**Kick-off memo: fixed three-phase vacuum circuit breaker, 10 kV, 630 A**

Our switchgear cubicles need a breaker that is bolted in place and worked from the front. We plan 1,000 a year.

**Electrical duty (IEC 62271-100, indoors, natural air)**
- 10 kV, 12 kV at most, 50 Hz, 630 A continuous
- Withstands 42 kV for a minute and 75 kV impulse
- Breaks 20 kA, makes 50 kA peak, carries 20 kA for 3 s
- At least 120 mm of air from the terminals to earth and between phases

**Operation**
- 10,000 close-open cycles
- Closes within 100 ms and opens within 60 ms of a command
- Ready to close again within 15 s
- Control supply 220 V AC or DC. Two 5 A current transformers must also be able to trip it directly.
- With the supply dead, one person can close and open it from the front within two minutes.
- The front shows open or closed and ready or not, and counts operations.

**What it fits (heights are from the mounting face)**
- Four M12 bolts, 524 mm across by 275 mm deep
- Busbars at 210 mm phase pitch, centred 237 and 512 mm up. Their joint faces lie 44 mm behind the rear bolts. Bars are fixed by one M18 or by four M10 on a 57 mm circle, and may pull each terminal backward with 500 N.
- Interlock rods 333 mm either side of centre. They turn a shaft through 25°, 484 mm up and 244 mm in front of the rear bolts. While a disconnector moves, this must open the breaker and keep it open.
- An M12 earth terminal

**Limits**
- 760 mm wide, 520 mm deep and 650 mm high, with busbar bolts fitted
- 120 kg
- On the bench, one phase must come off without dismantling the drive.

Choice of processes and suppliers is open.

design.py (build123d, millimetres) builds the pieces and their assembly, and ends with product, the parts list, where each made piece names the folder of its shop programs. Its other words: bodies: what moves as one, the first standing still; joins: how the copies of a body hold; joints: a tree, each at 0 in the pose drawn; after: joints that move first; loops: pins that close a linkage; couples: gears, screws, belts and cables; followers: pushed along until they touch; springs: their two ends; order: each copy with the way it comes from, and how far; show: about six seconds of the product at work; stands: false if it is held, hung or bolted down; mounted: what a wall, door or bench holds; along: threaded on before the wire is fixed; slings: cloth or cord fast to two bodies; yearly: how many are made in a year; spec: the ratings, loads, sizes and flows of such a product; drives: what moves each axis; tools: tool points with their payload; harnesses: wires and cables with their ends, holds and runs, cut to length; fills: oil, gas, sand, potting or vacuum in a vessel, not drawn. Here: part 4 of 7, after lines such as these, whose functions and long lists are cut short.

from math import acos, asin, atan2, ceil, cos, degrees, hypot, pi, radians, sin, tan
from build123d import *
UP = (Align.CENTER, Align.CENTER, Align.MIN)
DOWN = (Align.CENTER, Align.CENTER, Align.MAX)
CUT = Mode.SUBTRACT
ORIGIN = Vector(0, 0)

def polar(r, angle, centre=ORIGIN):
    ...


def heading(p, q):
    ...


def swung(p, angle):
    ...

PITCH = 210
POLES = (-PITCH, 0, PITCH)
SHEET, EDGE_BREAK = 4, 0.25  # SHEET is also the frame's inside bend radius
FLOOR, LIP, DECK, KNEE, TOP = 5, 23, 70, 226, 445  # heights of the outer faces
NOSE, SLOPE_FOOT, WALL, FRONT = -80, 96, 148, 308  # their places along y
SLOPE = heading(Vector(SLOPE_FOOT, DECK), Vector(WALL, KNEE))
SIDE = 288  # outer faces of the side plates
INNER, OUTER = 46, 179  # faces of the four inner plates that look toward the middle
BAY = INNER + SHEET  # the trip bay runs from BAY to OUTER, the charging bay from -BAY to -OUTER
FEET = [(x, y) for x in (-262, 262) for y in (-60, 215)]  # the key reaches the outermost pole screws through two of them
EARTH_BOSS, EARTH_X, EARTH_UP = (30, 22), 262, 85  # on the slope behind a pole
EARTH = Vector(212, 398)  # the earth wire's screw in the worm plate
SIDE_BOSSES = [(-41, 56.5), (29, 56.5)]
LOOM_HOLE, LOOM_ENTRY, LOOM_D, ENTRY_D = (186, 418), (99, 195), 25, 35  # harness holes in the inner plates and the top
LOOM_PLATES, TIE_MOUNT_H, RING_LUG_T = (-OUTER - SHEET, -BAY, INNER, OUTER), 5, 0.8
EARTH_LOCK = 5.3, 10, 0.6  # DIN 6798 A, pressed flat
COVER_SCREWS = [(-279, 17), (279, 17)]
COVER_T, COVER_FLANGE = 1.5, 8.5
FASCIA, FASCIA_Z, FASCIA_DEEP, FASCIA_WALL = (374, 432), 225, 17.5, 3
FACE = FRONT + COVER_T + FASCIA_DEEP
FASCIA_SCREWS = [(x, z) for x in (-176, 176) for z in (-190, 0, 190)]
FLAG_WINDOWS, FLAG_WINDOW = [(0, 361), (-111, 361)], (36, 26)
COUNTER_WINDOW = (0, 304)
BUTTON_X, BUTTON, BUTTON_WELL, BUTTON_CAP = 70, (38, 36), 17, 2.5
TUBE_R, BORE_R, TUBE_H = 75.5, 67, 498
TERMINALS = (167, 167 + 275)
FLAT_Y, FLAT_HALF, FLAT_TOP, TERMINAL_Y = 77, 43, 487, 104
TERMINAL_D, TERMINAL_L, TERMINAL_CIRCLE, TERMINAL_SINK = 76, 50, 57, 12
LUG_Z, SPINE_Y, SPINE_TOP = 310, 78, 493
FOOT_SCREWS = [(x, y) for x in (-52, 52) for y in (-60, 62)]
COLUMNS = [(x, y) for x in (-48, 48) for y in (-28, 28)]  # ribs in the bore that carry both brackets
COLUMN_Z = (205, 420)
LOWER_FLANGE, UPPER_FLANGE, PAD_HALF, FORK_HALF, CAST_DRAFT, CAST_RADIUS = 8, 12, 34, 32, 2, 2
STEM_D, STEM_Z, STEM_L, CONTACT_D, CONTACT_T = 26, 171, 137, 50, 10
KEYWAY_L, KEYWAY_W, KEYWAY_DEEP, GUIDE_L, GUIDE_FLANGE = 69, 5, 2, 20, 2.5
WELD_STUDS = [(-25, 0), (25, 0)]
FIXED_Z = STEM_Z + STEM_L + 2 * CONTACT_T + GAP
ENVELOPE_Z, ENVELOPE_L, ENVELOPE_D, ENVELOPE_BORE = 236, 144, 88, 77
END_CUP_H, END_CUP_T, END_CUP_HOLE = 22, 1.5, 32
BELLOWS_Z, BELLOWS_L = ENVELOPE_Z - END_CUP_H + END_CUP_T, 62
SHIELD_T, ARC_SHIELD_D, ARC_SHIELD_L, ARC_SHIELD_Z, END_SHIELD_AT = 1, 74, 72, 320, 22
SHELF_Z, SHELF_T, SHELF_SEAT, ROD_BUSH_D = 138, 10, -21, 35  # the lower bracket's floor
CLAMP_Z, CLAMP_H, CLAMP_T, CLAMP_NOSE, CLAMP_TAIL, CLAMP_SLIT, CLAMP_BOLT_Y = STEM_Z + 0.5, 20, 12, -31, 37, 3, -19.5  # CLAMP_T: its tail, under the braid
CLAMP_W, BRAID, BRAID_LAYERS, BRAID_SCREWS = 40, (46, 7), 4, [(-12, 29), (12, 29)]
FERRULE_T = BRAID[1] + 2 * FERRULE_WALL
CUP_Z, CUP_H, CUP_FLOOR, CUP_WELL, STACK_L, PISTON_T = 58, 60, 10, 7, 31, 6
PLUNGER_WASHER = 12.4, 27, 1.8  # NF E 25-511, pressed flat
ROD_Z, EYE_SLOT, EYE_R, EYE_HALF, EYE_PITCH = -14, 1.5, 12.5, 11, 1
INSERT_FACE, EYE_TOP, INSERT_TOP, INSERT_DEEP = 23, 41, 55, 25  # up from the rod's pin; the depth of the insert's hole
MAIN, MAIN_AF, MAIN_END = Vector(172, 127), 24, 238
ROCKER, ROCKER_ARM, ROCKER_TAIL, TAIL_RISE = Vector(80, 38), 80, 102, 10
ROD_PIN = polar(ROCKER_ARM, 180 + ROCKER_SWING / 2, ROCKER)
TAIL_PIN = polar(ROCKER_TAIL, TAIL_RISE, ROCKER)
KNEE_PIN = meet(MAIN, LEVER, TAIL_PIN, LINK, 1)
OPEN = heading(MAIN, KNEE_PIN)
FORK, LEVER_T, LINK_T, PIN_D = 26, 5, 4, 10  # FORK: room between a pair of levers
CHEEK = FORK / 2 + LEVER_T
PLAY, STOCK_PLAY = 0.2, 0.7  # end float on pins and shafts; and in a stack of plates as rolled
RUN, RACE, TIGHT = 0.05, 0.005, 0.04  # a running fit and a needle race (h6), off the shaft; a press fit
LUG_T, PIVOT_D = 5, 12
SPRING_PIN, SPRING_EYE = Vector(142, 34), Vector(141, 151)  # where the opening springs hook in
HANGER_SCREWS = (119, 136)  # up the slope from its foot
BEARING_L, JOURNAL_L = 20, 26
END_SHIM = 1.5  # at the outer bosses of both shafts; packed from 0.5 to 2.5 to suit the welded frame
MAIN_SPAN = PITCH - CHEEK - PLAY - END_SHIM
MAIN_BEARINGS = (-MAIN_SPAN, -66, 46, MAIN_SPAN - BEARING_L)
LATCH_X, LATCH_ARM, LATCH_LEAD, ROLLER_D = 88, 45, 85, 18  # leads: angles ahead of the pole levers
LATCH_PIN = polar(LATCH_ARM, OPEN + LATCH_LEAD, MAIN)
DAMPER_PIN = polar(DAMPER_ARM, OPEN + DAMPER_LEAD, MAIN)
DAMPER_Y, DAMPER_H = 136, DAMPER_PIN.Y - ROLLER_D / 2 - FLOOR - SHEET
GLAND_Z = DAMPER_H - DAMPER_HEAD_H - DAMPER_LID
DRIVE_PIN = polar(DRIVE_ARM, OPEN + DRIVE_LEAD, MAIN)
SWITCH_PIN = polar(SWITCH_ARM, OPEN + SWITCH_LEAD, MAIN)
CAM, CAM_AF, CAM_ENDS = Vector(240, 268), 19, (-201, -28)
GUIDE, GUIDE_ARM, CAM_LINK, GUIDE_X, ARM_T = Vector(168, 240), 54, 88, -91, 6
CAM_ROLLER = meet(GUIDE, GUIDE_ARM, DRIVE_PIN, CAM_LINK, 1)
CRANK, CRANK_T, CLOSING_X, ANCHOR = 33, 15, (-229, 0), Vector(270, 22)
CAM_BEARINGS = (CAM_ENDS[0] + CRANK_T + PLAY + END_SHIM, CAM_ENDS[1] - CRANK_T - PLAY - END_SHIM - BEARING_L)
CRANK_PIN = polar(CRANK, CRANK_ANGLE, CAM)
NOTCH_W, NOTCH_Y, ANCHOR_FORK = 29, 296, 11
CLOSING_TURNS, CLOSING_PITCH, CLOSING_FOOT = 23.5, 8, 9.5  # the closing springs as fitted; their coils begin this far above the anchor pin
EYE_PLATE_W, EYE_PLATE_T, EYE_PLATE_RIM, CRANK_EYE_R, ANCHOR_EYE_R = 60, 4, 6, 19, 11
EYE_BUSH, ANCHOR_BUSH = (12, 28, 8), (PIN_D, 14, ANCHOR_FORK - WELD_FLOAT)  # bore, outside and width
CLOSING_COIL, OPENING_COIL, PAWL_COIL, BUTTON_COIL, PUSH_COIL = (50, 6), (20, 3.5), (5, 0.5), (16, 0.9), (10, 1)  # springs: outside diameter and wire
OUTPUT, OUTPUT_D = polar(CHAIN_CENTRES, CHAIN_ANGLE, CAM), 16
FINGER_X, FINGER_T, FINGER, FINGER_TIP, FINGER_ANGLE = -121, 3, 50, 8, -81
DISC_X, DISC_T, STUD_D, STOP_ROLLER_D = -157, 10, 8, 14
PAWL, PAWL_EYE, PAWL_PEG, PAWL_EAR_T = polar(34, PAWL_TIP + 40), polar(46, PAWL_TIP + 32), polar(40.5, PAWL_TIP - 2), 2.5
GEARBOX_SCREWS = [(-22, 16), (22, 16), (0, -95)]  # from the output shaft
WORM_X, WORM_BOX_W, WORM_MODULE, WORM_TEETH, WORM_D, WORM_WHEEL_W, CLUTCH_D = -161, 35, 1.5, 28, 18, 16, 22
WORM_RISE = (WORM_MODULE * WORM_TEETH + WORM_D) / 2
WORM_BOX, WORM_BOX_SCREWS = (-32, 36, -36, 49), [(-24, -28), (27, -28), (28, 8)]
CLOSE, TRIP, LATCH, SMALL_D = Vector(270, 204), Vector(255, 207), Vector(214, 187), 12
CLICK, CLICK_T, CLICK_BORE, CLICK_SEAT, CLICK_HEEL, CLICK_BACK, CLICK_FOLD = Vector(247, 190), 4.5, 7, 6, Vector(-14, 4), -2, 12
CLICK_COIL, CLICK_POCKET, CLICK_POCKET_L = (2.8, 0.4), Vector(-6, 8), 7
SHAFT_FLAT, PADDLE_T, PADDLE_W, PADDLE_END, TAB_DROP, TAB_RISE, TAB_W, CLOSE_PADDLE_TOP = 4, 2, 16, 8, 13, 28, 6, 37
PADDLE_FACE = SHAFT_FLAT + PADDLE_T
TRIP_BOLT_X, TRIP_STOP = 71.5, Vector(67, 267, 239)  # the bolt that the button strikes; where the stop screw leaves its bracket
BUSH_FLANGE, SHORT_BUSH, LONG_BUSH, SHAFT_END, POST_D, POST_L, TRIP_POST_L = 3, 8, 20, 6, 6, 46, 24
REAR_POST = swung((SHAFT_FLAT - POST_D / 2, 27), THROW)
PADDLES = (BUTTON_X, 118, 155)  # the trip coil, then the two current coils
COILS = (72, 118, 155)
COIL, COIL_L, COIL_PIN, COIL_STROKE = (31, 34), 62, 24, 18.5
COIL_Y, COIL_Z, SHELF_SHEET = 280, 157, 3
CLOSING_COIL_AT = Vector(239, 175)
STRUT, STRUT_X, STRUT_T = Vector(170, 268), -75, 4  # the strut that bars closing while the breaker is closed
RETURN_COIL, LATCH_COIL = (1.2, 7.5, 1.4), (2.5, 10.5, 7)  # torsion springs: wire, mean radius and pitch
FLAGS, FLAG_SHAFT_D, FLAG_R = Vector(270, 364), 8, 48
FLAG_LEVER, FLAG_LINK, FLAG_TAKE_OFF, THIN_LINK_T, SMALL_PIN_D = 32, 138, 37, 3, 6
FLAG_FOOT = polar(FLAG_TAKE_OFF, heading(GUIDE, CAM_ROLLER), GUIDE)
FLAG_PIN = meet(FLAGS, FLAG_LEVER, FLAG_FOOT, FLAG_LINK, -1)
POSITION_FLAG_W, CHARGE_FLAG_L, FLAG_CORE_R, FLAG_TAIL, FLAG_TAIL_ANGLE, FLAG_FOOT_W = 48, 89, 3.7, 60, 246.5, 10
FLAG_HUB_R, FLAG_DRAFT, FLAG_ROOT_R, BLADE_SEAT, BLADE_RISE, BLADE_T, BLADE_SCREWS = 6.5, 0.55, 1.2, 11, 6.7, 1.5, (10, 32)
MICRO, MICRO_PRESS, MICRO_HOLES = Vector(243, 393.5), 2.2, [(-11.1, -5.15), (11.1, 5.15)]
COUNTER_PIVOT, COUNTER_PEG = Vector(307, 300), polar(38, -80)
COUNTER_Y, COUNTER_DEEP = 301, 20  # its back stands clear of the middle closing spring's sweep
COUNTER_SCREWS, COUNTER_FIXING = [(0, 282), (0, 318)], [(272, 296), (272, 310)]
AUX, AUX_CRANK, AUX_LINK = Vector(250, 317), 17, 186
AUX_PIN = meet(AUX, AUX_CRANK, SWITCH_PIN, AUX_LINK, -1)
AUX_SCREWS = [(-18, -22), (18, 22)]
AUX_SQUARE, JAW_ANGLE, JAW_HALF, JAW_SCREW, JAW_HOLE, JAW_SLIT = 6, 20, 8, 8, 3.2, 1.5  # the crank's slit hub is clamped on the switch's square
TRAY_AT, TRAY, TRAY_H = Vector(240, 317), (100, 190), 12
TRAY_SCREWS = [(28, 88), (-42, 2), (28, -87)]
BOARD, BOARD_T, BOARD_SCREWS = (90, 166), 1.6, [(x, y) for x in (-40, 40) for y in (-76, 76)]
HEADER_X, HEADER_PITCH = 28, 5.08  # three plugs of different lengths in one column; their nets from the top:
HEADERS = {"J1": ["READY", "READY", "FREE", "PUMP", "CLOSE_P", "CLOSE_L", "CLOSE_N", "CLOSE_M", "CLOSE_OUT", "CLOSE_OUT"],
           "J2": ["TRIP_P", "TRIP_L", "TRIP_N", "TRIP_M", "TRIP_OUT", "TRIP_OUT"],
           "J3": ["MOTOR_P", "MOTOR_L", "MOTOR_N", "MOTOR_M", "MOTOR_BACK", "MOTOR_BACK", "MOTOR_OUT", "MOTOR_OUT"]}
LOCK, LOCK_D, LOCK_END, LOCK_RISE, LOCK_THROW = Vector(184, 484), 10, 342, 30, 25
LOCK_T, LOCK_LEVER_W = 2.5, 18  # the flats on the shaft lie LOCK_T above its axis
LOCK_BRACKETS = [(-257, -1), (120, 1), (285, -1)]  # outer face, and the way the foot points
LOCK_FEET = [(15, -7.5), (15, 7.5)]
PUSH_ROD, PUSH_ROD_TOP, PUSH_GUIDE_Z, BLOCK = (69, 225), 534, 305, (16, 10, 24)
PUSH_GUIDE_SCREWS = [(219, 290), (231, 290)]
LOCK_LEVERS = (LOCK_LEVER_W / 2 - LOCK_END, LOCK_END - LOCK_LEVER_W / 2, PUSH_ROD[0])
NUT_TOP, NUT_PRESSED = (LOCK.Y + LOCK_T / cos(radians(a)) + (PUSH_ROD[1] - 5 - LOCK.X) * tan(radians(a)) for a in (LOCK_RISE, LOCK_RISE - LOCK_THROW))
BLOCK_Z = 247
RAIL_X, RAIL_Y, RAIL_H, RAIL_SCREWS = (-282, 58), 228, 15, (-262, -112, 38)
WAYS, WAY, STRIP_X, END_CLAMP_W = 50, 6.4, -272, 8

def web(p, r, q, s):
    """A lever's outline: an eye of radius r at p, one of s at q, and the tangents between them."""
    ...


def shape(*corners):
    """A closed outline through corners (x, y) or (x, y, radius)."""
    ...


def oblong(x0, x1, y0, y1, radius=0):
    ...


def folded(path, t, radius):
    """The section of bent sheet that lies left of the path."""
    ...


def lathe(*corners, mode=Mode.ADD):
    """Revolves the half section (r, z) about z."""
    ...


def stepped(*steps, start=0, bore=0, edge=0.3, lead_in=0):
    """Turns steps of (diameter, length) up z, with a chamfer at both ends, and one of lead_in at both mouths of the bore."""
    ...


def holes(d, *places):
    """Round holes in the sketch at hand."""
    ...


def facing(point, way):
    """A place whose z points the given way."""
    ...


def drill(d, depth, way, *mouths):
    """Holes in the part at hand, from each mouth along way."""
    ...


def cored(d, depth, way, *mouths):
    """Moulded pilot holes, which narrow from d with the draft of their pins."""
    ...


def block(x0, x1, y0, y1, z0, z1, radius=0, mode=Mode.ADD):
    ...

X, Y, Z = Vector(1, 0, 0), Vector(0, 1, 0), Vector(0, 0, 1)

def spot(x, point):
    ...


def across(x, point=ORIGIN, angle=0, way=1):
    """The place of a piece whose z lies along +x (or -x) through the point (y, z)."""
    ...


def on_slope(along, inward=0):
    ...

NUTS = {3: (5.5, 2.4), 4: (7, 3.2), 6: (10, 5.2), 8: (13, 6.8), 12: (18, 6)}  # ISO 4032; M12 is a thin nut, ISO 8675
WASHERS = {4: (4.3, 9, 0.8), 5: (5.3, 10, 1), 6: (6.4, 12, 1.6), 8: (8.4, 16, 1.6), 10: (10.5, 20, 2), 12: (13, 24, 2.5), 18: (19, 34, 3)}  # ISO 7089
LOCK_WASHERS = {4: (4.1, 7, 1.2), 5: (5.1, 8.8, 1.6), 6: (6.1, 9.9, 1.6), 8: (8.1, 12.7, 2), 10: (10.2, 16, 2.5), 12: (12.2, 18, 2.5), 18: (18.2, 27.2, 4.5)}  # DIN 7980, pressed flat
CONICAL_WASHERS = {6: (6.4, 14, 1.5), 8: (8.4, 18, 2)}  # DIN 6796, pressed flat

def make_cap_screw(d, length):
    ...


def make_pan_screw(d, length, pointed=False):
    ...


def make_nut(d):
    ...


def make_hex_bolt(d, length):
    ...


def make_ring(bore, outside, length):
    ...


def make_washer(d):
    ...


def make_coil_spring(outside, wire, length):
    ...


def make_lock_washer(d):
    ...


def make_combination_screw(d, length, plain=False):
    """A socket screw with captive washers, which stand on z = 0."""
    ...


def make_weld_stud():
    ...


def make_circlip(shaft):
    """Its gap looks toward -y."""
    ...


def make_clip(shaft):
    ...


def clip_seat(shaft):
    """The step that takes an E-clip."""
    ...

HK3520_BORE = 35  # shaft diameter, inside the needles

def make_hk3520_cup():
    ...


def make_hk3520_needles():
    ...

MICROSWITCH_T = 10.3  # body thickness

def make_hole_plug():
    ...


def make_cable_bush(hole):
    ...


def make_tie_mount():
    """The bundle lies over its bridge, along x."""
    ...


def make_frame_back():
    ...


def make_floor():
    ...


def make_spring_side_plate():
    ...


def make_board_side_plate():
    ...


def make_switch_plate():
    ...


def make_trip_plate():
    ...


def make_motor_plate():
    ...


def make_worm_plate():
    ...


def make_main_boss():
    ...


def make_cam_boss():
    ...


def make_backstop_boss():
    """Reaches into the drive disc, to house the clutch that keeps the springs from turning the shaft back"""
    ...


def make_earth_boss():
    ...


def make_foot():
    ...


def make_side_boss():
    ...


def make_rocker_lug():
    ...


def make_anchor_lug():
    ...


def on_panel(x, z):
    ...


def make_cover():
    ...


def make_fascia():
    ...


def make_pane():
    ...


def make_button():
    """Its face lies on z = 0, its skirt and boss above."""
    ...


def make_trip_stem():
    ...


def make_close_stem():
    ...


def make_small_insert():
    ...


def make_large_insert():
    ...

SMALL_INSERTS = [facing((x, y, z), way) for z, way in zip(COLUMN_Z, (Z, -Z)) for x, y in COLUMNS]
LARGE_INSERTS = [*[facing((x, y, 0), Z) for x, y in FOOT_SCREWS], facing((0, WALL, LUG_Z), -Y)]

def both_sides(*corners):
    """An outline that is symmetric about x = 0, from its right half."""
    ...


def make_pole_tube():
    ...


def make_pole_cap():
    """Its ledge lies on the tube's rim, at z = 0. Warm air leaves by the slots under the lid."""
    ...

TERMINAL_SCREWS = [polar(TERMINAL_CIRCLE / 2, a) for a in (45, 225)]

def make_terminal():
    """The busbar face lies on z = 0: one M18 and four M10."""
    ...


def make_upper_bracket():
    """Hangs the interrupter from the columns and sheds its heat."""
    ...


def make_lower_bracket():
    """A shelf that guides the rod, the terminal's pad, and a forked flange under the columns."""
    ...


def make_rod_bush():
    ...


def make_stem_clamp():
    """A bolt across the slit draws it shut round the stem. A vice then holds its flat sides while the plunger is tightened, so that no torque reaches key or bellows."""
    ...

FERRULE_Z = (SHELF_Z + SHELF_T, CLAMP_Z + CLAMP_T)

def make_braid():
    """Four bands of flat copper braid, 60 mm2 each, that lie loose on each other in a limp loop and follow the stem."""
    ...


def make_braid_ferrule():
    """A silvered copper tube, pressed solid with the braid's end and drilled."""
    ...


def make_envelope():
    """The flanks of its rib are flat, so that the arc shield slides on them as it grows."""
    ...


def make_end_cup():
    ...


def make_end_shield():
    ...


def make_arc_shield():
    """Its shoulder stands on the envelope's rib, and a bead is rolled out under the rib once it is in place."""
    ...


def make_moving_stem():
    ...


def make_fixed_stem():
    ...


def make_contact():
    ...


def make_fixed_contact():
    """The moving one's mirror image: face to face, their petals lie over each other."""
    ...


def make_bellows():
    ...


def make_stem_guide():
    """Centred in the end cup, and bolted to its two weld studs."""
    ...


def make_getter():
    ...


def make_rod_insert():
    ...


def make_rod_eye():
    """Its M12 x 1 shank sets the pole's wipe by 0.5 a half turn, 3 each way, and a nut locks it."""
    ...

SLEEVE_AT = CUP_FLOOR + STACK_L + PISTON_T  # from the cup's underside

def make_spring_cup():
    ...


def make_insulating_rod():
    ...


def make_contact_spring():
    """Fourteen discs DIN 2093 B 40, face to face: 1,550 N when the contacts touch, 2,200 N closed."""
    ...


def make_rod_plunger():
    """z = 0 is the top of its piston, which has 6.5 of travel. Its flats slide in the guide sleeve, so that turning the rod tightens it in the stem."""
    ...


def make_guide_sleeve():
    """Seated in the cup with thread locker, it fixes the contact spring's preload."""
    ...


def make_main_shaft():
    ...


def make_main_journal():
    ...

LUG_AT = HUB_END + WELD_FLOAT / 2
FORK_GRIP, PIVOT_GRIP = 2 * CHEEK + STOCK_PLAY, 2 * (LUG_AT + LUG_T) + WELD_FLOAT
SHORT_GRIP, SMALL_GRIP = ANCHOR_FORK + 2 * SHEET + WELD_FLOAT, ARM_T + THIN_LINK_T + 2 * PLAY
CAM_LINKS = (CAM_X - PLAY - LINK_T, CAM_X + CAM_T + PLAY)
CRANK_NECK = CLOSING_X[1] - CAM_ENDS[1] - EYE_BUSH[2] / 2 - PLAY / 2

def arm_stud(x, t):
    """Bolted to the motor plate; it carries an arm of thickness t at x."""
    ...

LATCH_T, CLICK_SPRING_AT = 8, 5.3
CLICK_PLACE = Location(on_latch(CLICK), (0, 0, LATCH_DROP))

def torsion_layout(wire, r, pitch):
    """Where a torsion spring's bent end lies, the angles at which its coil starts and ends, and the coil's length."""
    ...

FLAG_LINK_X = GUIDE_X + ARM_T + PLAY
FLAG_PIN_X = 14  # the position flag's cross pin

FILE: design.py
def make_switch_crank():
    """Its jaws lie along x."""
    eye, tip = swung(AUX_PIN - AUX, -JAW_ANGLE), JAW_SCREW + 5
    with BuildPart() as crank:
        with BuildSketch():
            add([web(ORIGIN, JAW_HALF, eye, 6), shape((0, -JAW_HALF), (tip, -JAW_HALF, 1), (tip, JAW_HALF, 1), (0, JAW_HALF))])
            Rectangle(AUX_SQUARE, AUX_SQUARE, mode=CUT)
            add(oblong(0, tip, -JAW_SLIT / 2, JAW_SLIT / 2), mode=CUT)
            holes(SMALL_PIN_D, eye)
        extrude(amount=ARM_T)
        drill(JAW_HOLE, 2 * JAW_HALF, Y, (JAW_SCREW, -JAW_HALF, ARM_T / 2))
    return crank.part


def position_flag_moulding():
    """Two faces, open above and closed below, on a web; the peg works the counter."""
    corner, half = FLAG_R / cos(radians(17.5)), POSITION_FLAG_W / 2
    rim = [tuple(polar(corner, a))[:2] for a in (-53, -20.5, 14.5)]
    parting = Plane.XY.offset(-half)
    with BuildPart() as flag:
        with BuildSketch(parting):
            add([shape(polar(6, 105), polar(6, -140), *[Vector(p) * 0.98 for p in rim]), web(ORIGIN, 6, COUNTER_PEG, 4)])
        extrude(amount=2)
        extrude(parting * folded(rim, 2.4, 1), 2 * half, taper=FLAG_DRAFT)
        lathe((FLAG_CORE_R - 0.5, -half), (FLAG_HUB_R + 0.3, -half), (FLAG_HUB_R - 0.2, half), (FLAG_CORE_R, half))
        with Locations(COUNTER_PEG - Z * half):
            Cone(1.92, 2, 6, align=DOWN)
    return flag.part


def make_position_flag():
    with BuildPart() as flag:
        add(position_flag_moulding())
        Cylinder(FLAG_SHAFT_D / 2, POSITION_FLAG_W, mode=CUT)
        drill(2.5, 14, Y, (0, -7, FLAG_PIN_X))
    return flag.part


CHARGE_FLAG_X = -OUTER + PLAY
FLAG_WEB = FINGER_X - CHARGE_FLAG_X


def charge_flag_moulding():
    """Swings on its stud when the cam shaft's finger lifts its tail. It is parted at the web."""
    parting, face_l = Plane.XY.offset(FLAG_WEB), 45
    sector = shape(ORIGIN, polar(2 * FLAG_R, -25), polar(2 * FLAG_R, 48))
    with BuildSketch(parting) as face:
        Circle(FLAG_R)
        Circle(FLAG_R - 2.3, mode=CUT)
        add(sector, mode=Mode.INTERSECT)
    with BuildPart() as flag:
        lathe((FLAG_CORE_R, 0), (FLAG_HUB_R - 0.55, 0), (FLAG_HUB_R, FLAG_WEB), (FLAG_HUB_R - 0.3, CHARGE_FLAG_L), (FLAG_CORE_R, CHARGE_FLAG_L), (FLAG_CORE_R - 0.55, FLAG_WEB))
        with BuildSketch(parting):
            Circle(FLAG_R - 1)
            add(shape(ORIGIN, polar(2 * FLAG_R, -23), polar(2 * FLAG_R, 46)), mode=Mode.INTERSECT)
            add(web(ORIGIN, 6, polar(FLAG_TAIL, FLAG_TAIL_ANGLE), 3))
        extrude(amount=FINGER_T)
        extrude(face.sketch, CHARGE_FLAG_L - FLAG_WEB, taper=FLAG_DRAFT)
        extrude(face.sketch, CHARGE_FLAG_L - FLAG_WEB - face_l, taper=FLAG_DRAFT)
        roots = [min(flag.edges(), key=lambda edge: edge.distance_to((FLAG_R - 3, 0, z))) for z in (FLAG_WEB, FLAG_WEB + FINGER_T)]  # where the web meets the face
        fillet(roots, FLAG_ROOT_R)
        for reach, wide in ((FLAG_TAIL, FLAG_FOOT_W), (FLAG_TAIL / 2 - 3, 24)):  # the tail's rib
            extrude(parting * Rot(0, 0, FLAG_TAIL_ANGLE) * oblong(5, reach, -1.1, 1.1), wide, taper=FLAG_DRAFT)
        with Locations(polar(FLAG_TAIL, FLAG_TAIL_ANGLE) + Z * FLAG_WEB):
            Cone(2.1, 1.95, FLAG_FOOT_W + 1, align=UP)
        extrude(parting * oblong(5, BLADE_SEAT + 0.6, -2.8, 2.8), -FLAG_WEB, taper=FLAG_DRAFT)  # the blade's seat
        extrude(parting * oblong(-SHAFT_FLAT - 2.7, 0.25 - SHAFT_FLAT, 1, 19), CHARGE_FLAG_L - FLAG_WEB, taper=FLAG_DRAFT)  # the return spring bears here
    return flag.part


def make_charge_flag():
    with BuildPart() as flag:
        add(charge_flag_moulding())
        drill(FLAG_SHAFT_D + PLAY, CHARGE_FLAG_L, Z, ORIGIN)
        drill(1.7, 6.2, -X, *[(BLADE_SEAT + 0.5, 0, z) for z in BLADE_SCREWS])
    return flag.part


def make_switch_blade():
    """Turns with the charge flag, and presses all four microswitches."""
    front, top = BLADE_SEAT + BLADE_T, BLADE_RISE + BLADE_T
    with BuildPart() as blade:
        extrude(folded([(front, -6), (front, top), (-30, top)], BLADE_T, BLADE_T), 4 * MICROSWITCH_T - 1, dir=Z)
        drill(2.4, BLADE_T, -X, *[(front, 0, z) for z in BLADE_SCREWS])
    return blade.part


def make_counter_case():
    """Its lever turns about z; the figures look toward +x."""
    back = COUNTER_Y - COUNTER_PIVOT.X
    front = back + COUNTER_DEEP
    with BuildPart() as case:
        block(back, front, -13, 13, -16, 16, 2)
        extrude(Plane.YZ.offset(back) * shape((-24, 0, 3), (-10, -14), (10, -14), (24, 0, 3), (10, 14), (-10, 14)), 1.5, dir=X)
        block(front - 4, front, 0, 8, -11, 11, mode=CUT)
        with Locations(*[(front - 8, 4, 4.3 * k) for k in range(-2, 3)]):  # figure wheels
            Cylinder(7.5, 3.5)
        drill(3.4, 1.5, X, *[(back, z - COUNTER_PIVOT.Y, x) for x, z in COUNTER_SCREWS])
        drill(4.05, 12, Z, (0, 0, -16))
        drill(7, 2.1, Z, (0, 0, -6.05))
    return case.part


def make_counter_lever():
    with BuildPart() as lever:
        extrude(Plane.XY.offset(-28) * web(ORIGIN, 2.5, (44, 0), 2.5), 1.5, dir=Z)
        stepped((9, 4), (4, 18), (6.5, 2), start=-28)
    return lever.part


def make_counter_bracket():
    """x and y as in the breaker, z from the counter's middle."""
    with BuildPart() as bracket:
        extrude(folded([(INNER, COUNTER_FIXING[0][0] - 7), (INNER, COUNTER_Y), (-8, COUNTER_Y)], 2, 2), 22, both=True)
        for z0, z1 in ((-22, -10), (16, 22)):
            block(8, INNER, 200, COUNTER_Y, z0, z1, mode=CUT)
        drill(3, 2, -Y, *[(x, COUNTER_Y, z - COUNTER_PIVOT.Y) for x, z in COUNTER_SCREWS])
        drill(4.5, 2, -X, *[(INNER, y, z - COUNTER_PIVOT.Y) for y, z in COUNTER_FIXING])
    return bracket.part


AUX_L, AUX_WAFERS, AUX_WAFER = 80, 8, 7.5
SWITCH_LEVER_X = PITCH - CHEEK


def make_auxiliary_switch_case():
    """Its mounting face lies on z = 0, its wafers below; each has a tab on top and one beneath, front and rear."""
    with BuildPart() as case:
        for z in (-10, -AUX_L):
            block(-24, 24, -28, 28, z, z + 10, 4)
        block(-20, 20, -23, 23, -AUX_L, 0)
        for k in range(AUX_WAFERS):
            z = -10 - (k + 0.5) * AUX_WAFER
            block(-23, 23, -25, 25, z - 3.4, z + 3.4, 3)
            with Locations(*[(x, 0, z) for x in (-14, 14)]):
                Box(4.8, 64, 0.8)
        block(16, 24, -7, 7, 10 - AUX_L, -10, mode=CUT)
        with Locations(*[(0, 0, -10 - (k + 0.5) * AUX_WAFER) for k in range(AUX_WAFERS)]):  # the rotors show in the window
            Cylinder(21, 3.5)
        for z in (-10, -AUX_L):
            block(22.5, 24, -11, 11, z, z + 10, mode=CUT)
        with Locations(*[facing((x, y, -AUX_L), -Z) for x, y in AUX_SCREWS]):  # heads of the tie rods
            add(make_pan_screw(4, 8))
        drill(FLAG_SHAFT_D + RUN, 30, -Z, ORIGIN)
        drill(14, 5.2, -Z, (0, 0, -24.9))
        drill(4, 9, -Z, *AUX_SCREWS)
    return case.part


def make_auxiliary_switch_shaft():
    with BuildPart() as shaft:
        stepped((13, 5), (FLAG_SHAFT_D - 0.02, 63), start=-30)
        with BuildSketch(Plane.XY.offset(SHEET)):
            Circle(FLAG_SHAFT_D)
            Rectangle(AUX_SQUARE, AUX_SQUARE, mode=CUT)
        extrude(amount=AUX_L, mode=CUT)
    return shaft.part


def make_board_tray():
    """Its back lies on the side plate at z = 0, and it opens toward -z."""
    with BuildPart() as tray:
        with BuildSketch():
            RectangleRounded(*TRAY, 3)
        extrude(amount=1 - TRAY_H, taper=-1)
        with BuildSketch(Plane.XY.offset(-2)):
            RectangleRounded(TRAY[0] - 4, TRAY[1] - 4, 1.5)
        extrude(amount=-TRAY_H, taper=-1, mode=CUT)
        fillet(tray.edges().group_by(Axis.Z)[-2], 0.8)
        fillet(tray.edges().group_by(Axis.Z)[-1], 1.5)
        with BuildSketch(Plane.XY.offset(-2)):
            with Locations(*BOARD_SCREWS):
                Circle(3.3)
        extrude(amount=2 - TRAY_H, taper=1)
        with BuildSketch(Plane.XY.offset(-2)):
            with Locations(*TRAY_SCREWS):
                Circle(3.6)
        extrude(amount=-6, taper=1)
        floor = tray.faces().filter_by(Plane.XY).sort_by(Axis.Z)[-2]
        fillet([edge for root in floor.inner_wires() for edge in root.edges()], 0.6)
        cored(2.3, TRAY_H - 2, Z, *[(x, y, -TRAY_H) for x, y in BOARD_SCREWS])
        cored(2.8, 8, -Z, *TRAY_SCREWS)
    return tray.part


def header_row(ref, pin):
    """How far up the board a pin lies; one place stays free between two headers."""
    places = [(name, k) for name, nets in HEADERS.items() for k in range(len(nets) + 1)]
    return (len(places) / 2 - places.index((ref, pin))) * HEADER_PITCH


def make_control_board():
    with BuildPart() as board:
        with BuildSketch():
            Rectangle(*BOARD)
            holes(3.2, *BOARD_SCREWS)
        extrude(amount=BOARD_T)
    return board.part


# ================================================================ interlock and terminal strip
def make_interlock_shaft():
    """Its flats look toward +y."""
    with BuildPart() as shaft:
        stepped((LOCK_D, 2 * LOCK_END), start=-LOCK_END, edge=0.5)
        for z in LOCK_LEVERS:
            block(-LOCK_D, LOCK_D, LOCK_T, LOCK_D, z - LOCK_LEVER_W / 2 - 0.1, z + LOCK_LEVER_W / 2 + 0.1, mode=CUT)
            drill(4, LOCK_D, -Y, (0, LOCK_T, z))
    return shaft.part


def slotted_lever(length, slot_from, slot_to, slot):
    with BuildPart() as lever:
        with BuildSketch():
            add(oblong(-6, length, -LOCK_LEVER_W / 2, LOCK_LEVER_W / 2, 1))
            holes(4.5, ORIGIN)
            with Locations(((slot_from + slot_to) / 2, 0)):
                SlotOverall(slot_to - slot_from, slot, mode=CUT)
        extrude(amount=LOCK_T)
    return lever.part


def make_end_lever():
    return slotted_lever(50, 29, 47, 8.5)


def make_push_lever():
    """The ends of its slot meet the push rod, and so end the shaft's turn."""
    reach = PUSH_ROD[1] - LOCK.X
    along = lambda y, up, a: (y + up * sin(radians(a))) / cos(radians(a))
    return slotted_lever(59, along(reach - 3.02, LOCK_T, LOCK_RISE - LOCK_THROW), along(reach + 3.02, 2 * LOCK_T, LOCK_RISE), 6.5)


def make_interlock_bracket():
    high = LOCK.Y - TOP
    with BuildPart() as bracket:
        extrude(Plane.XZ * folded([(0, high + 13), (0, 0), (26, 0)], LOCK_T, LOCK_T), 14, both=True)
        with BuildSketch(Plane.YZ):
            SlotCenterToCenter(2 * high, 26, rotation=90)
            holes(LOCK_D + 0.2, (0, high))
        extrude(amount=26, mode=Mode.INTERSECT)
        drill(5.5, LOCK_T, Z, *LOCK_FEET)
    return bracket.part


ROD_FOOT, ROD_THREADS = BLOCK_Z + BLOCK[2] / 2, (14, 48)


def make_push_rod():
    groove = clip_seat(6)
    below = PUSH_GUIDE_Z - 2 - groove[1] - ROD_FOOT
    with BuildPart() as rod:  # M6 at both ends
        stepped((6, below), groove, (6, PUSH_ROD_TOP - PUSH_GUIDE_Z + 2), edge=0.6)
    return rod.part


def make_push_block():
    with BuildPart() as pusher:  # screwed onto the push rod with thread locker
        Box(*BLOCK, align=UP)
        drill(6, BLOCK[2], Z, ORIGIN)
    return pusher.part


def make_push_guide():
    """x from the trip plate, y from the rod, z = 0 on top."""
    with BuildPart() as guide:
        extrude(Plane.XZ * folded([(28, 0), (0, 0), (0, -22)], 2, 2), 12, both=True)
        drill(6.2, 2, -Z, (PUSH_ROD[0] - BAY, 0, 0))
        drill(4.5, 2, X, *[(0, y - PUSH_ROD[1], z - PUSH_GUIDE_Z) for y, z in PUSH_GUIDE_SCREWS])
    return guide.part


STRUT_SOLE = CAM_ROLLER.Y + SMALL_PIN_D / 2 - STRUT.Y
STRUT_DROP = degrees(asin((STRUT_SOLE - POST_D / 2) / (CLOSE + REAR_POST - STRUT).length)) - heading(STRUT, CLOSE + REAR_POST)  # onto the paddle's rear post


def make_strut_stud():
    return arm_stud(STRUT_X - PLAY / 2, STRUT_T + PLAY)


def make_position_strut():
    """The roller pin holds it up while the breaker is open."""
    reach = (CLOSE + Vector(SHAFT_FLAT, CLOSE_PADDLE_TOP) - STRUT).length - 0.6
    waist, neck = CAM.X - STRUT.X, STRUT_SOLE + 8
    with BuildPart() as strut:
        with BuildSketch():
            add(shape((-5, -7), (25, STRUT_SOLE, 20), (reach, STRUT_SOLE), (reach, neck + 5), (waist + 24, neck + 5, 5), (waist + 12, neck, 10), (waist - 30, neck, 20), (4, 8)))
            Circle(reach, mode=Mode.INTERSECT)
            Circle(11)
            holes(PIN_D, ORIGIN)
        extrude(amount=STRUT_T)
    return strut.part


def make_rail():
    """DIN rail 35 x 15 (EN 60715), along z."""
    with BuildPart() as rail:
        extrude(folded([(-17.5, RAIL_H - 1.5), (-13.5, RAIL_H - 1.5), (-13.5, 0), (13.5, 0), (13.5, RAIL_H - 1.5), (17.5, RAIL_H - 1.5)], 1.5, 0.8), RAIL_X[1] - RAIL_X[0], dir=Z)
        with BuildSketch(Plane.XZ):
            with Locations(*[(0, z) for z in range(RAIL_SCREWS[0] - RAIL_X[0], RAIL_X[1] - RAIL_X[0], 25)]):
                SlotOverall(15, 5.3, rotation=90)
        extrude(amount=-1.5, mode=CUT)
    return rail.part


DIN_FOOT = [(17.65, 0), (17.65, -1.6), (16.2, -1.6), (17.5, -4.5), (21, -4.5)]  # right half, from the lips' front face
MARKER_SEATS = [Location((side * 19.5, 18), -side * degrees(atan2(4, 7))) for side in (-1, 1)]  # on the terminals' shoulders
MARKER_FOOT = [(1.5, 0), (1.9, -1.2)]  # a dovetail, right half


def make_rail_terminal():
    with BuildPart() as terminal:
        extrude(both_sides(*DIN_FOOT, (23, 0), (23, 16), (16, 20), (15, 25), (4, 25), (4, 22)), WAY - 0.4, dir=Z)
        extrude(both_sides((21, 1), (21, 15), (13, 21)), WAY, dir=Z)
        drill(4, 8, -Y, *[(x, 25, 3) for x in (-9.5, 9.5)])  # screw wells
        for side in (-1, 1):  # wire entries, and the slots of the screws
            block(side * 15, side * 23, 6, 13, 1, 5, mode=CUT)
            block(side * 9.1, side * 9.9, 16, 17, 1.2, 4.8, mode=CUT)
        with BuildSketch():
            with Locations(*MARKER_SEATS):
                add(both_sides((1.5, 1), *MARKER_FOOT))
        extrude(amount=WAY, mode=CUT)
    return terminal.part


def make_marker_strip():
    """Blank tags, one to a terminal, on a foot that snaps into their groove."""
    with BuildPart() as strip:
        extrude(both_sides((3.5, 1), (3.5, 0), *MARKER_FOOT), WAYS * WAY - 0.4, dir=Z)
        with Locations(*[(0, 1, k * WAY - 0.2) for k in range(1, WAYS)]):
            Box(7, 1.2, 0.4, mode=CUT)
    return strip.part


def make_end_clamp():
    with BuildPart() as clamp:
        extrude(both_sides(*DIN_FOOT, (22, 0), (22, 12), (14, 15), (12, 22)), END_CLAMP_W, dir=Z)
        drill(5, 6, -Y, (0, 22, END_CLAMP_W / 2))
        for side in (-1, 1):
            block(side * 6, side * 17, 3, 10, 0, END_CLAMP_W, 1, mode=CUT)
    return clamp.part


# ================================================================ places
def hooked(x, p, past_p, q, past_q):
    """A tension spring from p to q, whose hooks reach past both: its place, length and ends."""
    way = (q - p).normalized()
    start, end = spot(x, p - way * past_p), spot(x, q + way * past_q)
    return Location(Plane(origin=start, x_dir=spot(0, swung(way, 90)), z_dir=spot(0, way))), (end - start).length, start, end


def through(x, point, grip, way):
    """A headed pin that is centred on x and pushed in along way."""
    return across(x - way * grip / 2, point, way=way)


def under(places, t):
    return [place * Pos(0, 0, t) for place in places]


def on_washer(places, d):
    return under(places, WASHERS[d][2])


def on_lock(places, d):
    return under(places, LOCK_WASHERS[d][2])


def on_both(places, d):
    return on_lock(on_washer(places, d), d)


def per_pole(*places):
    return [Pos(x, 0, DECK) * place for x in POLES for place in places]


def high(z):
    return Pos(0, 0, z)


FLIP = Rot(180, 0, 0)
INWARD = dict(zip(POLES, (1, 1, -1)))  # the way each pole's pins go in
CLOSING_LEAN = heading(ANCHOR, CRANK_PIN) - 90
CLOSING_SPRINGS = [across(x, ANCHOR, CLOSING_LEAN) * Rot(-90, 0, 0) * high(CLOSING_FOOT) for x in CLOSING_X]
ANCHOR_EYES = [across(x - EYE_PLATE_T / 2, ANCHOR, CLOSING_LEAN) for x in CLOSING_X]
CRANK_EYES = [across(x + EYE_PLATE_T / 2, CRANK_PIN, CLOSING_LEAN, -1) for x in CLOSING_X]
OPENING_SPRINGS = [hooked(x, SPRING_PIN, (PIN_D + OPENING_COIL[1]) / 2, SPRING_EYE, 1.1) for x in POLES]
PAWL_X = DISC_X + DISC_T + PLAY
PAWL_SPRING = hooked(PAWL_X + ARM_T / 2, CAM + PAWL_PEG, 1.5, CAM + PAWL_EYE, 1.25)

FORK_PINS = [*[through(x, p, FORK_GRIP, INWARD[x]) for x in POLES for p in (KNEE_PIN, TAIL_PIN, SPRING_PIN, ROD_PIN)], through(LATCH_X, DAMPER_PIN, FORK_GRIP, 1)]
LATCH_PIN_AT = through(LATCH_X, LATCH_PIN, FORK_GRIP, 1)
LATCH_BEARINGS = [across(LATCH_X + side * PLAY, LATCH_PIN, way=side) for side in (-1, 1)]
PIVOT_PINS = [through(x, ROCKER, PIVOT_GRIP, INWARD[x]) for x in POLES]
ANCHOR_PINS = [through(x, ANCHOR, SHORT_GRIP, 1) for x in CLOSING_X]
DRIVE_PIN_AT, ROLLER_PIN_AT = across(CAM_LINKS[0], DRIVE_PIN, 180), across(CAM_LINKS[0], CAM_ROLLER, 180)
SWITCH_LINK_X = SWITCH_LEVER_X - PLAY - THIN_LINK_T
SMALL_PINS = [across(GUIDE_X, FLAG_FOOT), across(FLAG_LINK_X, FLAG_PIN), *[across(SWITCH_LINK_X + SMALL_GRIP, p, way=-1) for p in (SWITCH_PIN, AUX_PIN)]]
CRANK_PINS = [across(CAM_ENDS[0], CRANK_PIN, way=-1), across(CAM_ENDS[1], CRANK_PIN)]
CRANK_WASHERS = under(CRANK_PINS, CRANK_NECK + EYE_BUSH[2] + PLAY)
SMALL_SHAFTS = ((TRIP, 1), (LATCH, 1), (CLOSE, -1))
FACES = [Location(Plane(origin=(0, -TERMINAL_Y, z), x_dir=X, z_dir=-Y)) for z in TERMINALS]
POLE_SCREWS = per_pole(*[facing((x, y, -SHEET), -Z) for x, y in FOOT_SCREWS], facing((0, WALL + SHEET, LUG_Z), Y))
TERMINAL_SEATS = per_pole(*[face * Pos(p - Z * TERMINAL_SINK) for face in FACES for p in TERMINAL_SCREWS])
UPPER_SEATS = per_pole(*[Pos(x, y, COLUMN_Z[1] + UPPER_FLANGE) for x, y in COLUMNS])
LOWER_SEATS = per_pole(*[Pos(x, y, COLUMN_Z[0] - LOWER_FLANGE) * FLIP for x, y in COLUMNS])
STEM_SEATS = per_pole(high(COLUMN_Z[1] + UPPER_FLANGE))
FERRULES = per_pole(*map(high, FERRULE_Z))
BRAID_SEATS = [ferrule * Pos(x, y, FERRULE_T) for ferrule in FERRULES for x, y in BRAID_SCREWS]
PINCH_SEATS = per_pole(*[across(side * CLAMP_W / 2, (CLAMP_BOLT_Y, CLAMP_Z + CLAMP_H / 2), way=side) for side in (-1, 1)])
STUD_SEATS = per_pole(*[Pos(x, y, ENVELOPE_Z - END_CUP_H) * FLIP for x, y in WELD_STUDS])
DAMPER = Pos(LATCH_X, DAMPER_Y, FLOOR + SHEET)
GLAND = DAMPER * high(GLAND_Z)
SLOPE_OUT = spot(0, polar(1, SLOPE + 90))
HANGER_HEADS = [facing(spot(x, on_slope(s)), SLOPE_OUT) for x in POLES for s in HANGER_SCREWS]
COVER_SEATS = [facing((x, FRONT + COVER_T, z), Y) for x, z in COVER_SCREWS]
PANEL = Location(Plane(origin=(0, FRONT + COVER_T, FASCIA_Z), x_dir=-X, z_dir=Y))
BUTTONS = [Location(Plane(origin=(x, FACE, FASCIA_Z), x_dir=X, z_dir=-Y)) for x in (BUTTON_X, -BUTTON_X)]
BUTTON_SPRING_L = BUTTON_WELL - BUTTON_CAP
COIL_PADDLES = [across(x, TRIP + X * PADDLE_T * (x == BUTTON_X)) for x in PADDLES]  # the first lies on the extension
CLOSE_PADDLE = across(1 - BUTTON_X, CLOSE)
TRIP_BOLT = Location(Plane(origin=(TRIP_BOLT_X, TRIP.X + PADDLE_FACE, FASCIA_Z), x_dir=X, z_dir=Y))
TRIP_COILS = [Pos(x, COIL_Y, COIL_Z) for x in COILS]
CLOSING_COIL_PLACE = Location(Plane(origin=spot(-BAY - COIL[1] / 2, CLOSING_COIL_AT), x_dir=Z, z_dir=Y))
SOLENOIDS = [*TRIP_COILS, CLOSING_COIL_PLACE]
MOTOR_SEATS = [across(-INNER, OUTPUT + Vector(p)) for p in GEARBOX_SCREWS]
WORM_BOX_SEATS = [across(-OUTER - SHEET, OUTPUT + Vector(p), way=-1) for p in WORM_BOX_SCREWS]
WORM_PLACE = Location(Plane(origin=(WORM_X, OUTPUT.X, OUTPUT.Y + WORM_RISE), x_dir=-Z, z_dir=Y))
RETURN_L, LATCH_SPRING_L = (torsion_layout(*coil)[-1] for coil in (RETURN_COIL, LATCH_COIL))
RETURN_SPRINGS = [across(BUTTON_X - 11.5 - RETURN_L, TRIP), across(-BUTTON_X - 11.5 - RETURN_L, CLOSE), across(CHARGE_FLAG_X + CHARGE_FLAG_L + 1.5 + RETURN_L, FLAGS, 180, -1)]
LATCH_SPRING = across(LATCH_X - 7 - LATCH_SPRING_L, LATCH)
TRIP_LATCH = across(LATCH_X - LATCH_T / 2, LATCH)
CLICK_AXIS = TRIP_LATCH * CLICK_PLACE
CLICK_SPRING, CLICK_SPRING_L = CLICK_AXIS * facing(CLICK_POCKET - X * CLICK_POCKET_L + Z * CLICK_SPRING_AT, X), CLICK_POCKET_L + CLICK_BACK - CLICK_POCKET.X
BLADE_PLACE = across(CHARGE_FLAG_X, FLAGS) * Pos(0.05, 0, 0) * Rot(0, FLAG_DRAFT, 0)  # it lies on the seat's draft
MICROS = [across(-OUTER + k * MICROSWITCH_T, MICRO, way=-1) for k in range(1, 5)]
COUNTER_ANGLE = heading(COUNTER_PIVOT, FLAGS + COUNTER_PEG) - degrees(asin(4.52 / (FLAGS + COUNTER_PEG - COUNTER_PIVOT).length))
SWITCH_CRANK = across(SWITCH_LEVER_X, AUX, JAW_ANGLE)
JAW_SEAT = SWITCH_CRANK * Location((JAW_SCREW, JAW_HALF, ARM_T / 2), (-90, 0, 0))
LOCK_STANDS = [Location((x, LOCK.X, TOP), (0, 0, 90 - 90 * way)) for x, way in LOCK_BRACKETS]
LOCK_SCREWS = [stand * Pos(x, y, LOCK_T) for stand in LOCK_STANDS for x, y in LOCK_FEET]
LOCK_SEATS = [across(x, LOCK, LOCK_RISE) * Location((0, LOCK_T, 0), (-90, 0, 0)) for x in LOCK_LEVERS]
PUSH_WASHER_Z = NUT_TOP - 2 * NUTS[6][1] - WASHERS[6][2]
MARKERS = [across(STRIP_X, (RAIL_Y, TOP + RAIL_H)) * seat for seat in MARKER_SEATS]
TRAY_X = SIDE - SHEET
TIES = {  # the plate, the place on it, the way out of it, the bundle's way and radius
    "board top": ("Frame back-1", (245, WALL + SHEET, 368), Y, -Z, 7.5),
    "board middle": ("Frame back-1", (245, WALL + SHEET, 322), Y, -Z, 6),
    "behind switch": ("Frame back-1", (116, WALL + SHEET, 288), Y, -Z, 8),
    "under latch": ("Switch plate-1", (OUTER, 232, 155), -X, -Z, 5.5),
    "under shelf": ("Switch plate-1", (OUTER, 232, 95), -X, -Z, 5.5),
    "top middle": ("Frame back-1", (0, LOOM_HOLE[0], TOP - SHEET), -Z, -X, 6),
    "top left": ("Frame back-1", (-95, LOOM_HOLE[0], TOP - SHEET), -Z, -X, 6),
    "over cam": ("Worm plate-1", (-OUTER, 168, 350), X, -Z, 3.5),
    "under cam": ("Worm plate-1", (-OUTER, 168, 205), X, -Z, 3.5),
    "behind shaft": ("Worm plate-1", (-OUTER, 132, 96), X, -Z, 2.5),
    "floor": ("Floor-1", (-160, 180, FLOOR + SHEET), Z, Y, 2.5)}
TIE_MOUNTS = [Location(Plane(origin=at, x_dir=along, z_dir=out)) for _, at, out, along, _ in TIES.values()]
EARTH_LUG_X = -OUTER - SHEET - EARTH_LOCK[2]  # the serrated washer under the lug bites through the paint
EARTH_SEAT = across(EARTH_LUG_X - RING_LUG_T, EARTH, way=-1)
EARTH_PAD = facing(spot(EARTH_X, on_slope(EARTH_UP, -EARTH_BOSS[1])), SLOPE_OUT)

if __name__ == "__main__":
    assembly = Compound(children=[
        make_frame_back(),  # Frame back-1
        make_floor(),  # Floor-1
        across(-SIDE) * make_spring_side_plate(),  # Spring side plate-1
        across(SIDE - SHEET) * make_board_side_plate(),  # Board side plate-1
        across(OUTER) * make_switch_plate(),  # Switch plate-1
        across(INNER) * make_trip_plate(),  # Trip plate-1
        across(-BAY) * make_motor_plate(),  # Motor plate-1
        across(-OUTER - SHEET) * make_worm_plate(),  # Worm plate-1
        *[across(x, MAIN) for x in MAIN_BEARINGS] * make_main_boss(),  # Main boss
        across(CAM_BEARINGS[0], CAM) * make_backstop_boss(),  # Backstop boss-1
        across(CAM_BEARINGS[1], CAM) * make_cam_boss(),  # Cam boss-1
        EARTH_PAD * high(-EARTH_BOSS[1]) * make_earth_boss(),  # Earth boss-1
        EARTH_PAD * make_washer(12),  # Earth bolt washer-1
        *on_washer([EARTH_PAD], 12) * make_lock_washer(12),  # Earth bolt lock washer
        *on_both([EARTH_PAD], 12) * make_hex_bolt(12, 25),  # Earth bolt
        *[Pos(x, y, 0) for x, y in FEET] * make_foot(),  # Foot
        *[across(side * SIDE, p, way=side) for side in (-1, 1) for p in SIDE_BOSSES] * make_side_boss(),  # Side boss
        *[across(x + dx, ROCKER) for x in POLES for dx in (-LUG_AT - LUG_T, LUG_AT)] * make_rocker_lug(),  # Rocker lug
        *[across(x + dx, ANCHOR) for x in CLOSING_X for dx in (-ANCHOR_FORK / 2 - SHEET, ANCHOR_FORK / 2)] * make_anchor_lug(),  # Anchor lug
        *[across(side * SIDE, MAIN, way=side) for side in (-1, 1)] * make_hole_plug(),  # Hole plug
        *[across(x, LOOM_HOLE) for x in LOOM_PLATES] * make_cable_bush(LOOM_D),  # Cable bush
        Pos(*LOOM_ENTRY, TOP - SHEET) * make_cable_bush(ENTRY_D),  # Entry bush-1
        *TIE_MOUNTS * make_tie_mount(),  # Tie mount
        EARTH_SEAT * make_washer(5),  # Earth washer-1
        across(EARTH_LUG_X, EARTH) * make_ring(*EARTH_LOCK),  # Earth lock washer-1
        EARTH_SEAT * high(WASHERS[5][2]) * make_cap_screw(5, 10),  # Earth screw-1

        PANEL * high(-COVER_T) * make_cover(),  # Cover-1
        *COVER_SEATS * make_washer(6),  # Cover washer
        *on_washer(COVER_SEATS, 6) * make_pan_screw(6, 10),  # Cover screw
        PANEL * make_fascia(),  # Fascia-1
        *[PANEL * Pos(x, y, -COVER_T) * FLIP for x, y in FASCIA_SCREWS] * make_pan_screw(3.5, 13, True),  # Fascia screw
        *[PANEL * Pos(*on_panel(*p), FASCIA_DEEP - FASCIA_WALL - 1) for p in (*FLAG_WINDOWS, COUNTER_WINDOW)] * make_pane(),  # Pane
        BUTTONS[0] * make_button(),  # Trip button-1
        BUTTONS[1] * make_button(),  # Close button-1
        BUTTONS[0] * high(BUTTON_CAP) * make_trip_stem(),  # Trip stem-1
        BUTTONS[1] * high(BUTTON_CAP) * make_close_stem(),  # Close stem-1
        *under(BUTTONS, BUTTON_CAP) * make_coil_spring(*BUTTON_COIL, BUTTON_SPRING_L),  # Button spring
        *under(BUTTONS, BUTTON_CAP + BUTTON_WELL) * make_clip(8),  # Button clip

        *per_pole(high(0)) * make_pole_tube(),  # Pole tube
        *per_pole(*SMALL_INSERTS) * make_small_insert(),  # Small insert
        *per_pole(*LARGE_INSERTS) * make_large_insert(),  # Large insert
        *POLE_SCREWS * make_washer(10),  # Pole washer
        *on_washer(POLE_SCREWS, 10) * make_lock_washer(10),  # Pole lock washer
        *on_both(POLE_SCREWS, 10) * make_cap_screw(10, 25),  # Pole screw
        *per_pole(high(TUBE_H)) * make_pole_cap(),  # Pole cap
        *per_pole(*FACES) * make_terminal(),  # Terminal
        *TERMINAL_SEATS * make_lock_washer(8),  # Terminal lock washer
        *on_lock(TERMINAL_SEATS, 8) * make_cap_screw(8, 55),  # Terminal screw
        *per_pole(*FACES) * make_washer(18),  # Busbar washer
        *per_pole(*on_washer(FACES, 18)) * make_lock_washer(18),  # Busbar lock washer
        *per_pole(*on_both(FACES, 18)) * make_cap_screw(18, 35),  # Busbar bolt
        *per_pole(high(COLUMN_Z[1])) * make_upper_bracket(),  # Upper bracket
        *UPPER_SEATS * make_combination_screw(8, 30),  # Upper screw
        *STEM_SEATS * make_washer(12),  # Stem washer
        *on_washer(STEM_SEATS, 12) * make_lock_washer(12),  # Stem lock washer
        *on_both(STEM_SEATS, 12) * make_cap_screw(12, 45),  # Stem screw
        *per_pole(high(SHELF_Z)) * make_lower_bracket(),  # Lower bracket
        *LOWER_SEATS * make_combination_screw(8, 25),  # Lower screw
        *per_pole(high(SHELF_Z)) * make_rod_bush(),  # Rod bush
        *per_pole(high(SHELF_Z + SHELF_T) * Rot(0, 0, 90)) * make_circlip(ROD_BUSH_D),  # Bush circlip
        *FERRULES[::2] * make_braid(),  # Braid
        *FERRULES * make_braid_ferrule(),  # Braid ferrule
        *BRAID_SEATS * make_ring(*CONICAL_WASHERS[6]),  # Braid washer
        *under(BRAID_SEATS, CONICAL_WASHERS[6][2]) * make_cap_screw(6, 20),  # Braid screw
        *per_pole(high(CLAMP_Z)) * make_stem_clamp(),  # Stem clamp
        *PINCH_SEATS * make_ring(*CONICAL_WASHERS[8]),  # Pinch washer
        *under(PINCH_SEATS[::2], CONICAL_WASHERS[8][2]) * make_cap_screw(8, 55),  # Pinch screw
        *under(PINCH_SEATS[1::2], CONICAL_WASHERS[8][2]) * make_nut(8),  # Pinch nut
        *per_pole(high(ENVELOPE_Z)) * make_envelope(),  # Envelope
        *per_pole(high(ENVELOPE_Z - END_CUP_H), high(ENVELOPE_Z + ENVELOPE_L + END_CUP_H) * FLIP) * make_end_cup(),  # End cup
        *per_pole(high(BELLOWS_Z + BELLOWS_L + SHIELD_T) * FLIP, high(FIXED_Z + END_SHIELD_AT - SHIELD_T)) * make_end_shield(),  # End shield
        *per_pole(high(ARC_SHIELD_Z - ARC_SHIELD_L / 2)) * make_arc_shield(),  # Arc shield
        *per_pole(high(FIXED_Z + END_SHIELD_AT)) * make_getter(),  # Getter
        *per_pole(high(STEM_Z)) * make_moving_stem(),  # Moving stem
        *per_pole(high(FIXED_Z)) * make_fixed_stem(),  # Fixed stem
        *per_pole(high(STEM_Z + STEM_L)) * make_contact(),  # Contact
        *per_pole(high(FIXED_Z) * FLIP) * make_fixed_contact(),  # Fixed contact
        *per_pole(high(BELLOWS_Z)) * make_bellows(),  # Bellows
        *per_pole(high(ENVELOPE_Z - END_CUP_H)) * make_stem_guide(),  # Stem guide
        *STUD_SEATS * make_weld_stud(),  # Weld stud
        *under(STUD_SEATS, GUIDE_FLANGE) * make_washer(4),  # Stud washer
        *on_washer(under(STUD_SEATS, GUIDE_FLANGE), 4) * make_nut(4),  # Stud nut
        *per_pole(high(ROD_Z)) * make_insulating_rod(),  # Insulating rod
        *per_pole(high(ROD_PIN.Y - DECK)) * make_rod_insert(),  # Rod insert
        *per_pole(high(ROD_PIN.Y - DECK)) * make_rod_eye(),  # Rod eye
        *per_pole(high(ROD_PIN.Y - DECK + INSERT_FACE) * FLIP) * make_nut(12),  # Eye nut
        *per_pole(high(CUP_Z)) * make_spring_cup(),  # Spring cup
        *per_pole(high(CUP_Z + CUP_FLOOR)) * make_contact_spring(),  # Contact spring
        *per_pole(high(CUP_Z + SLEEVE_AT)) * make_rod_plunger(),  # Rod plunger
        *per_pole(high(STEM_Z) * FLIP) * make_ring(*PLUNGER_WASHER),  # Plunger washer
        *per_pole(high(CUP_Z + SLEEVE_AT)) * make_guide_sleeve(),  # Guide sleeve

        across(0, MAIN, OPEN) * make_main_shaft(),  # Main shaft-1
        *[across(x, MAIN) for x in MAIN_BEARINGS] * make_hk3520_cup(),  # Main bearing cup
        *[across(x, MAIN) for x in MAIN_BEARINGS] * make_hk3520_needles(),  # Main bearing needles
        *[across(x, MAIN, OPEN) for x in (-SWITCH_LEVER_X, -CHEEK - FORK - JOURNAL_L, CHEEK + FORK, SWITCH_LEVER_X - JOURNAL_L)] * make_main_journal(),  # Main journal
        *[across(side * MAIN_SPAN, MAIN, way=side) for side in (-1, 1)] * make_ring(HK3520_BORE + 0.1, 45, END_SHIM),  # Main shim
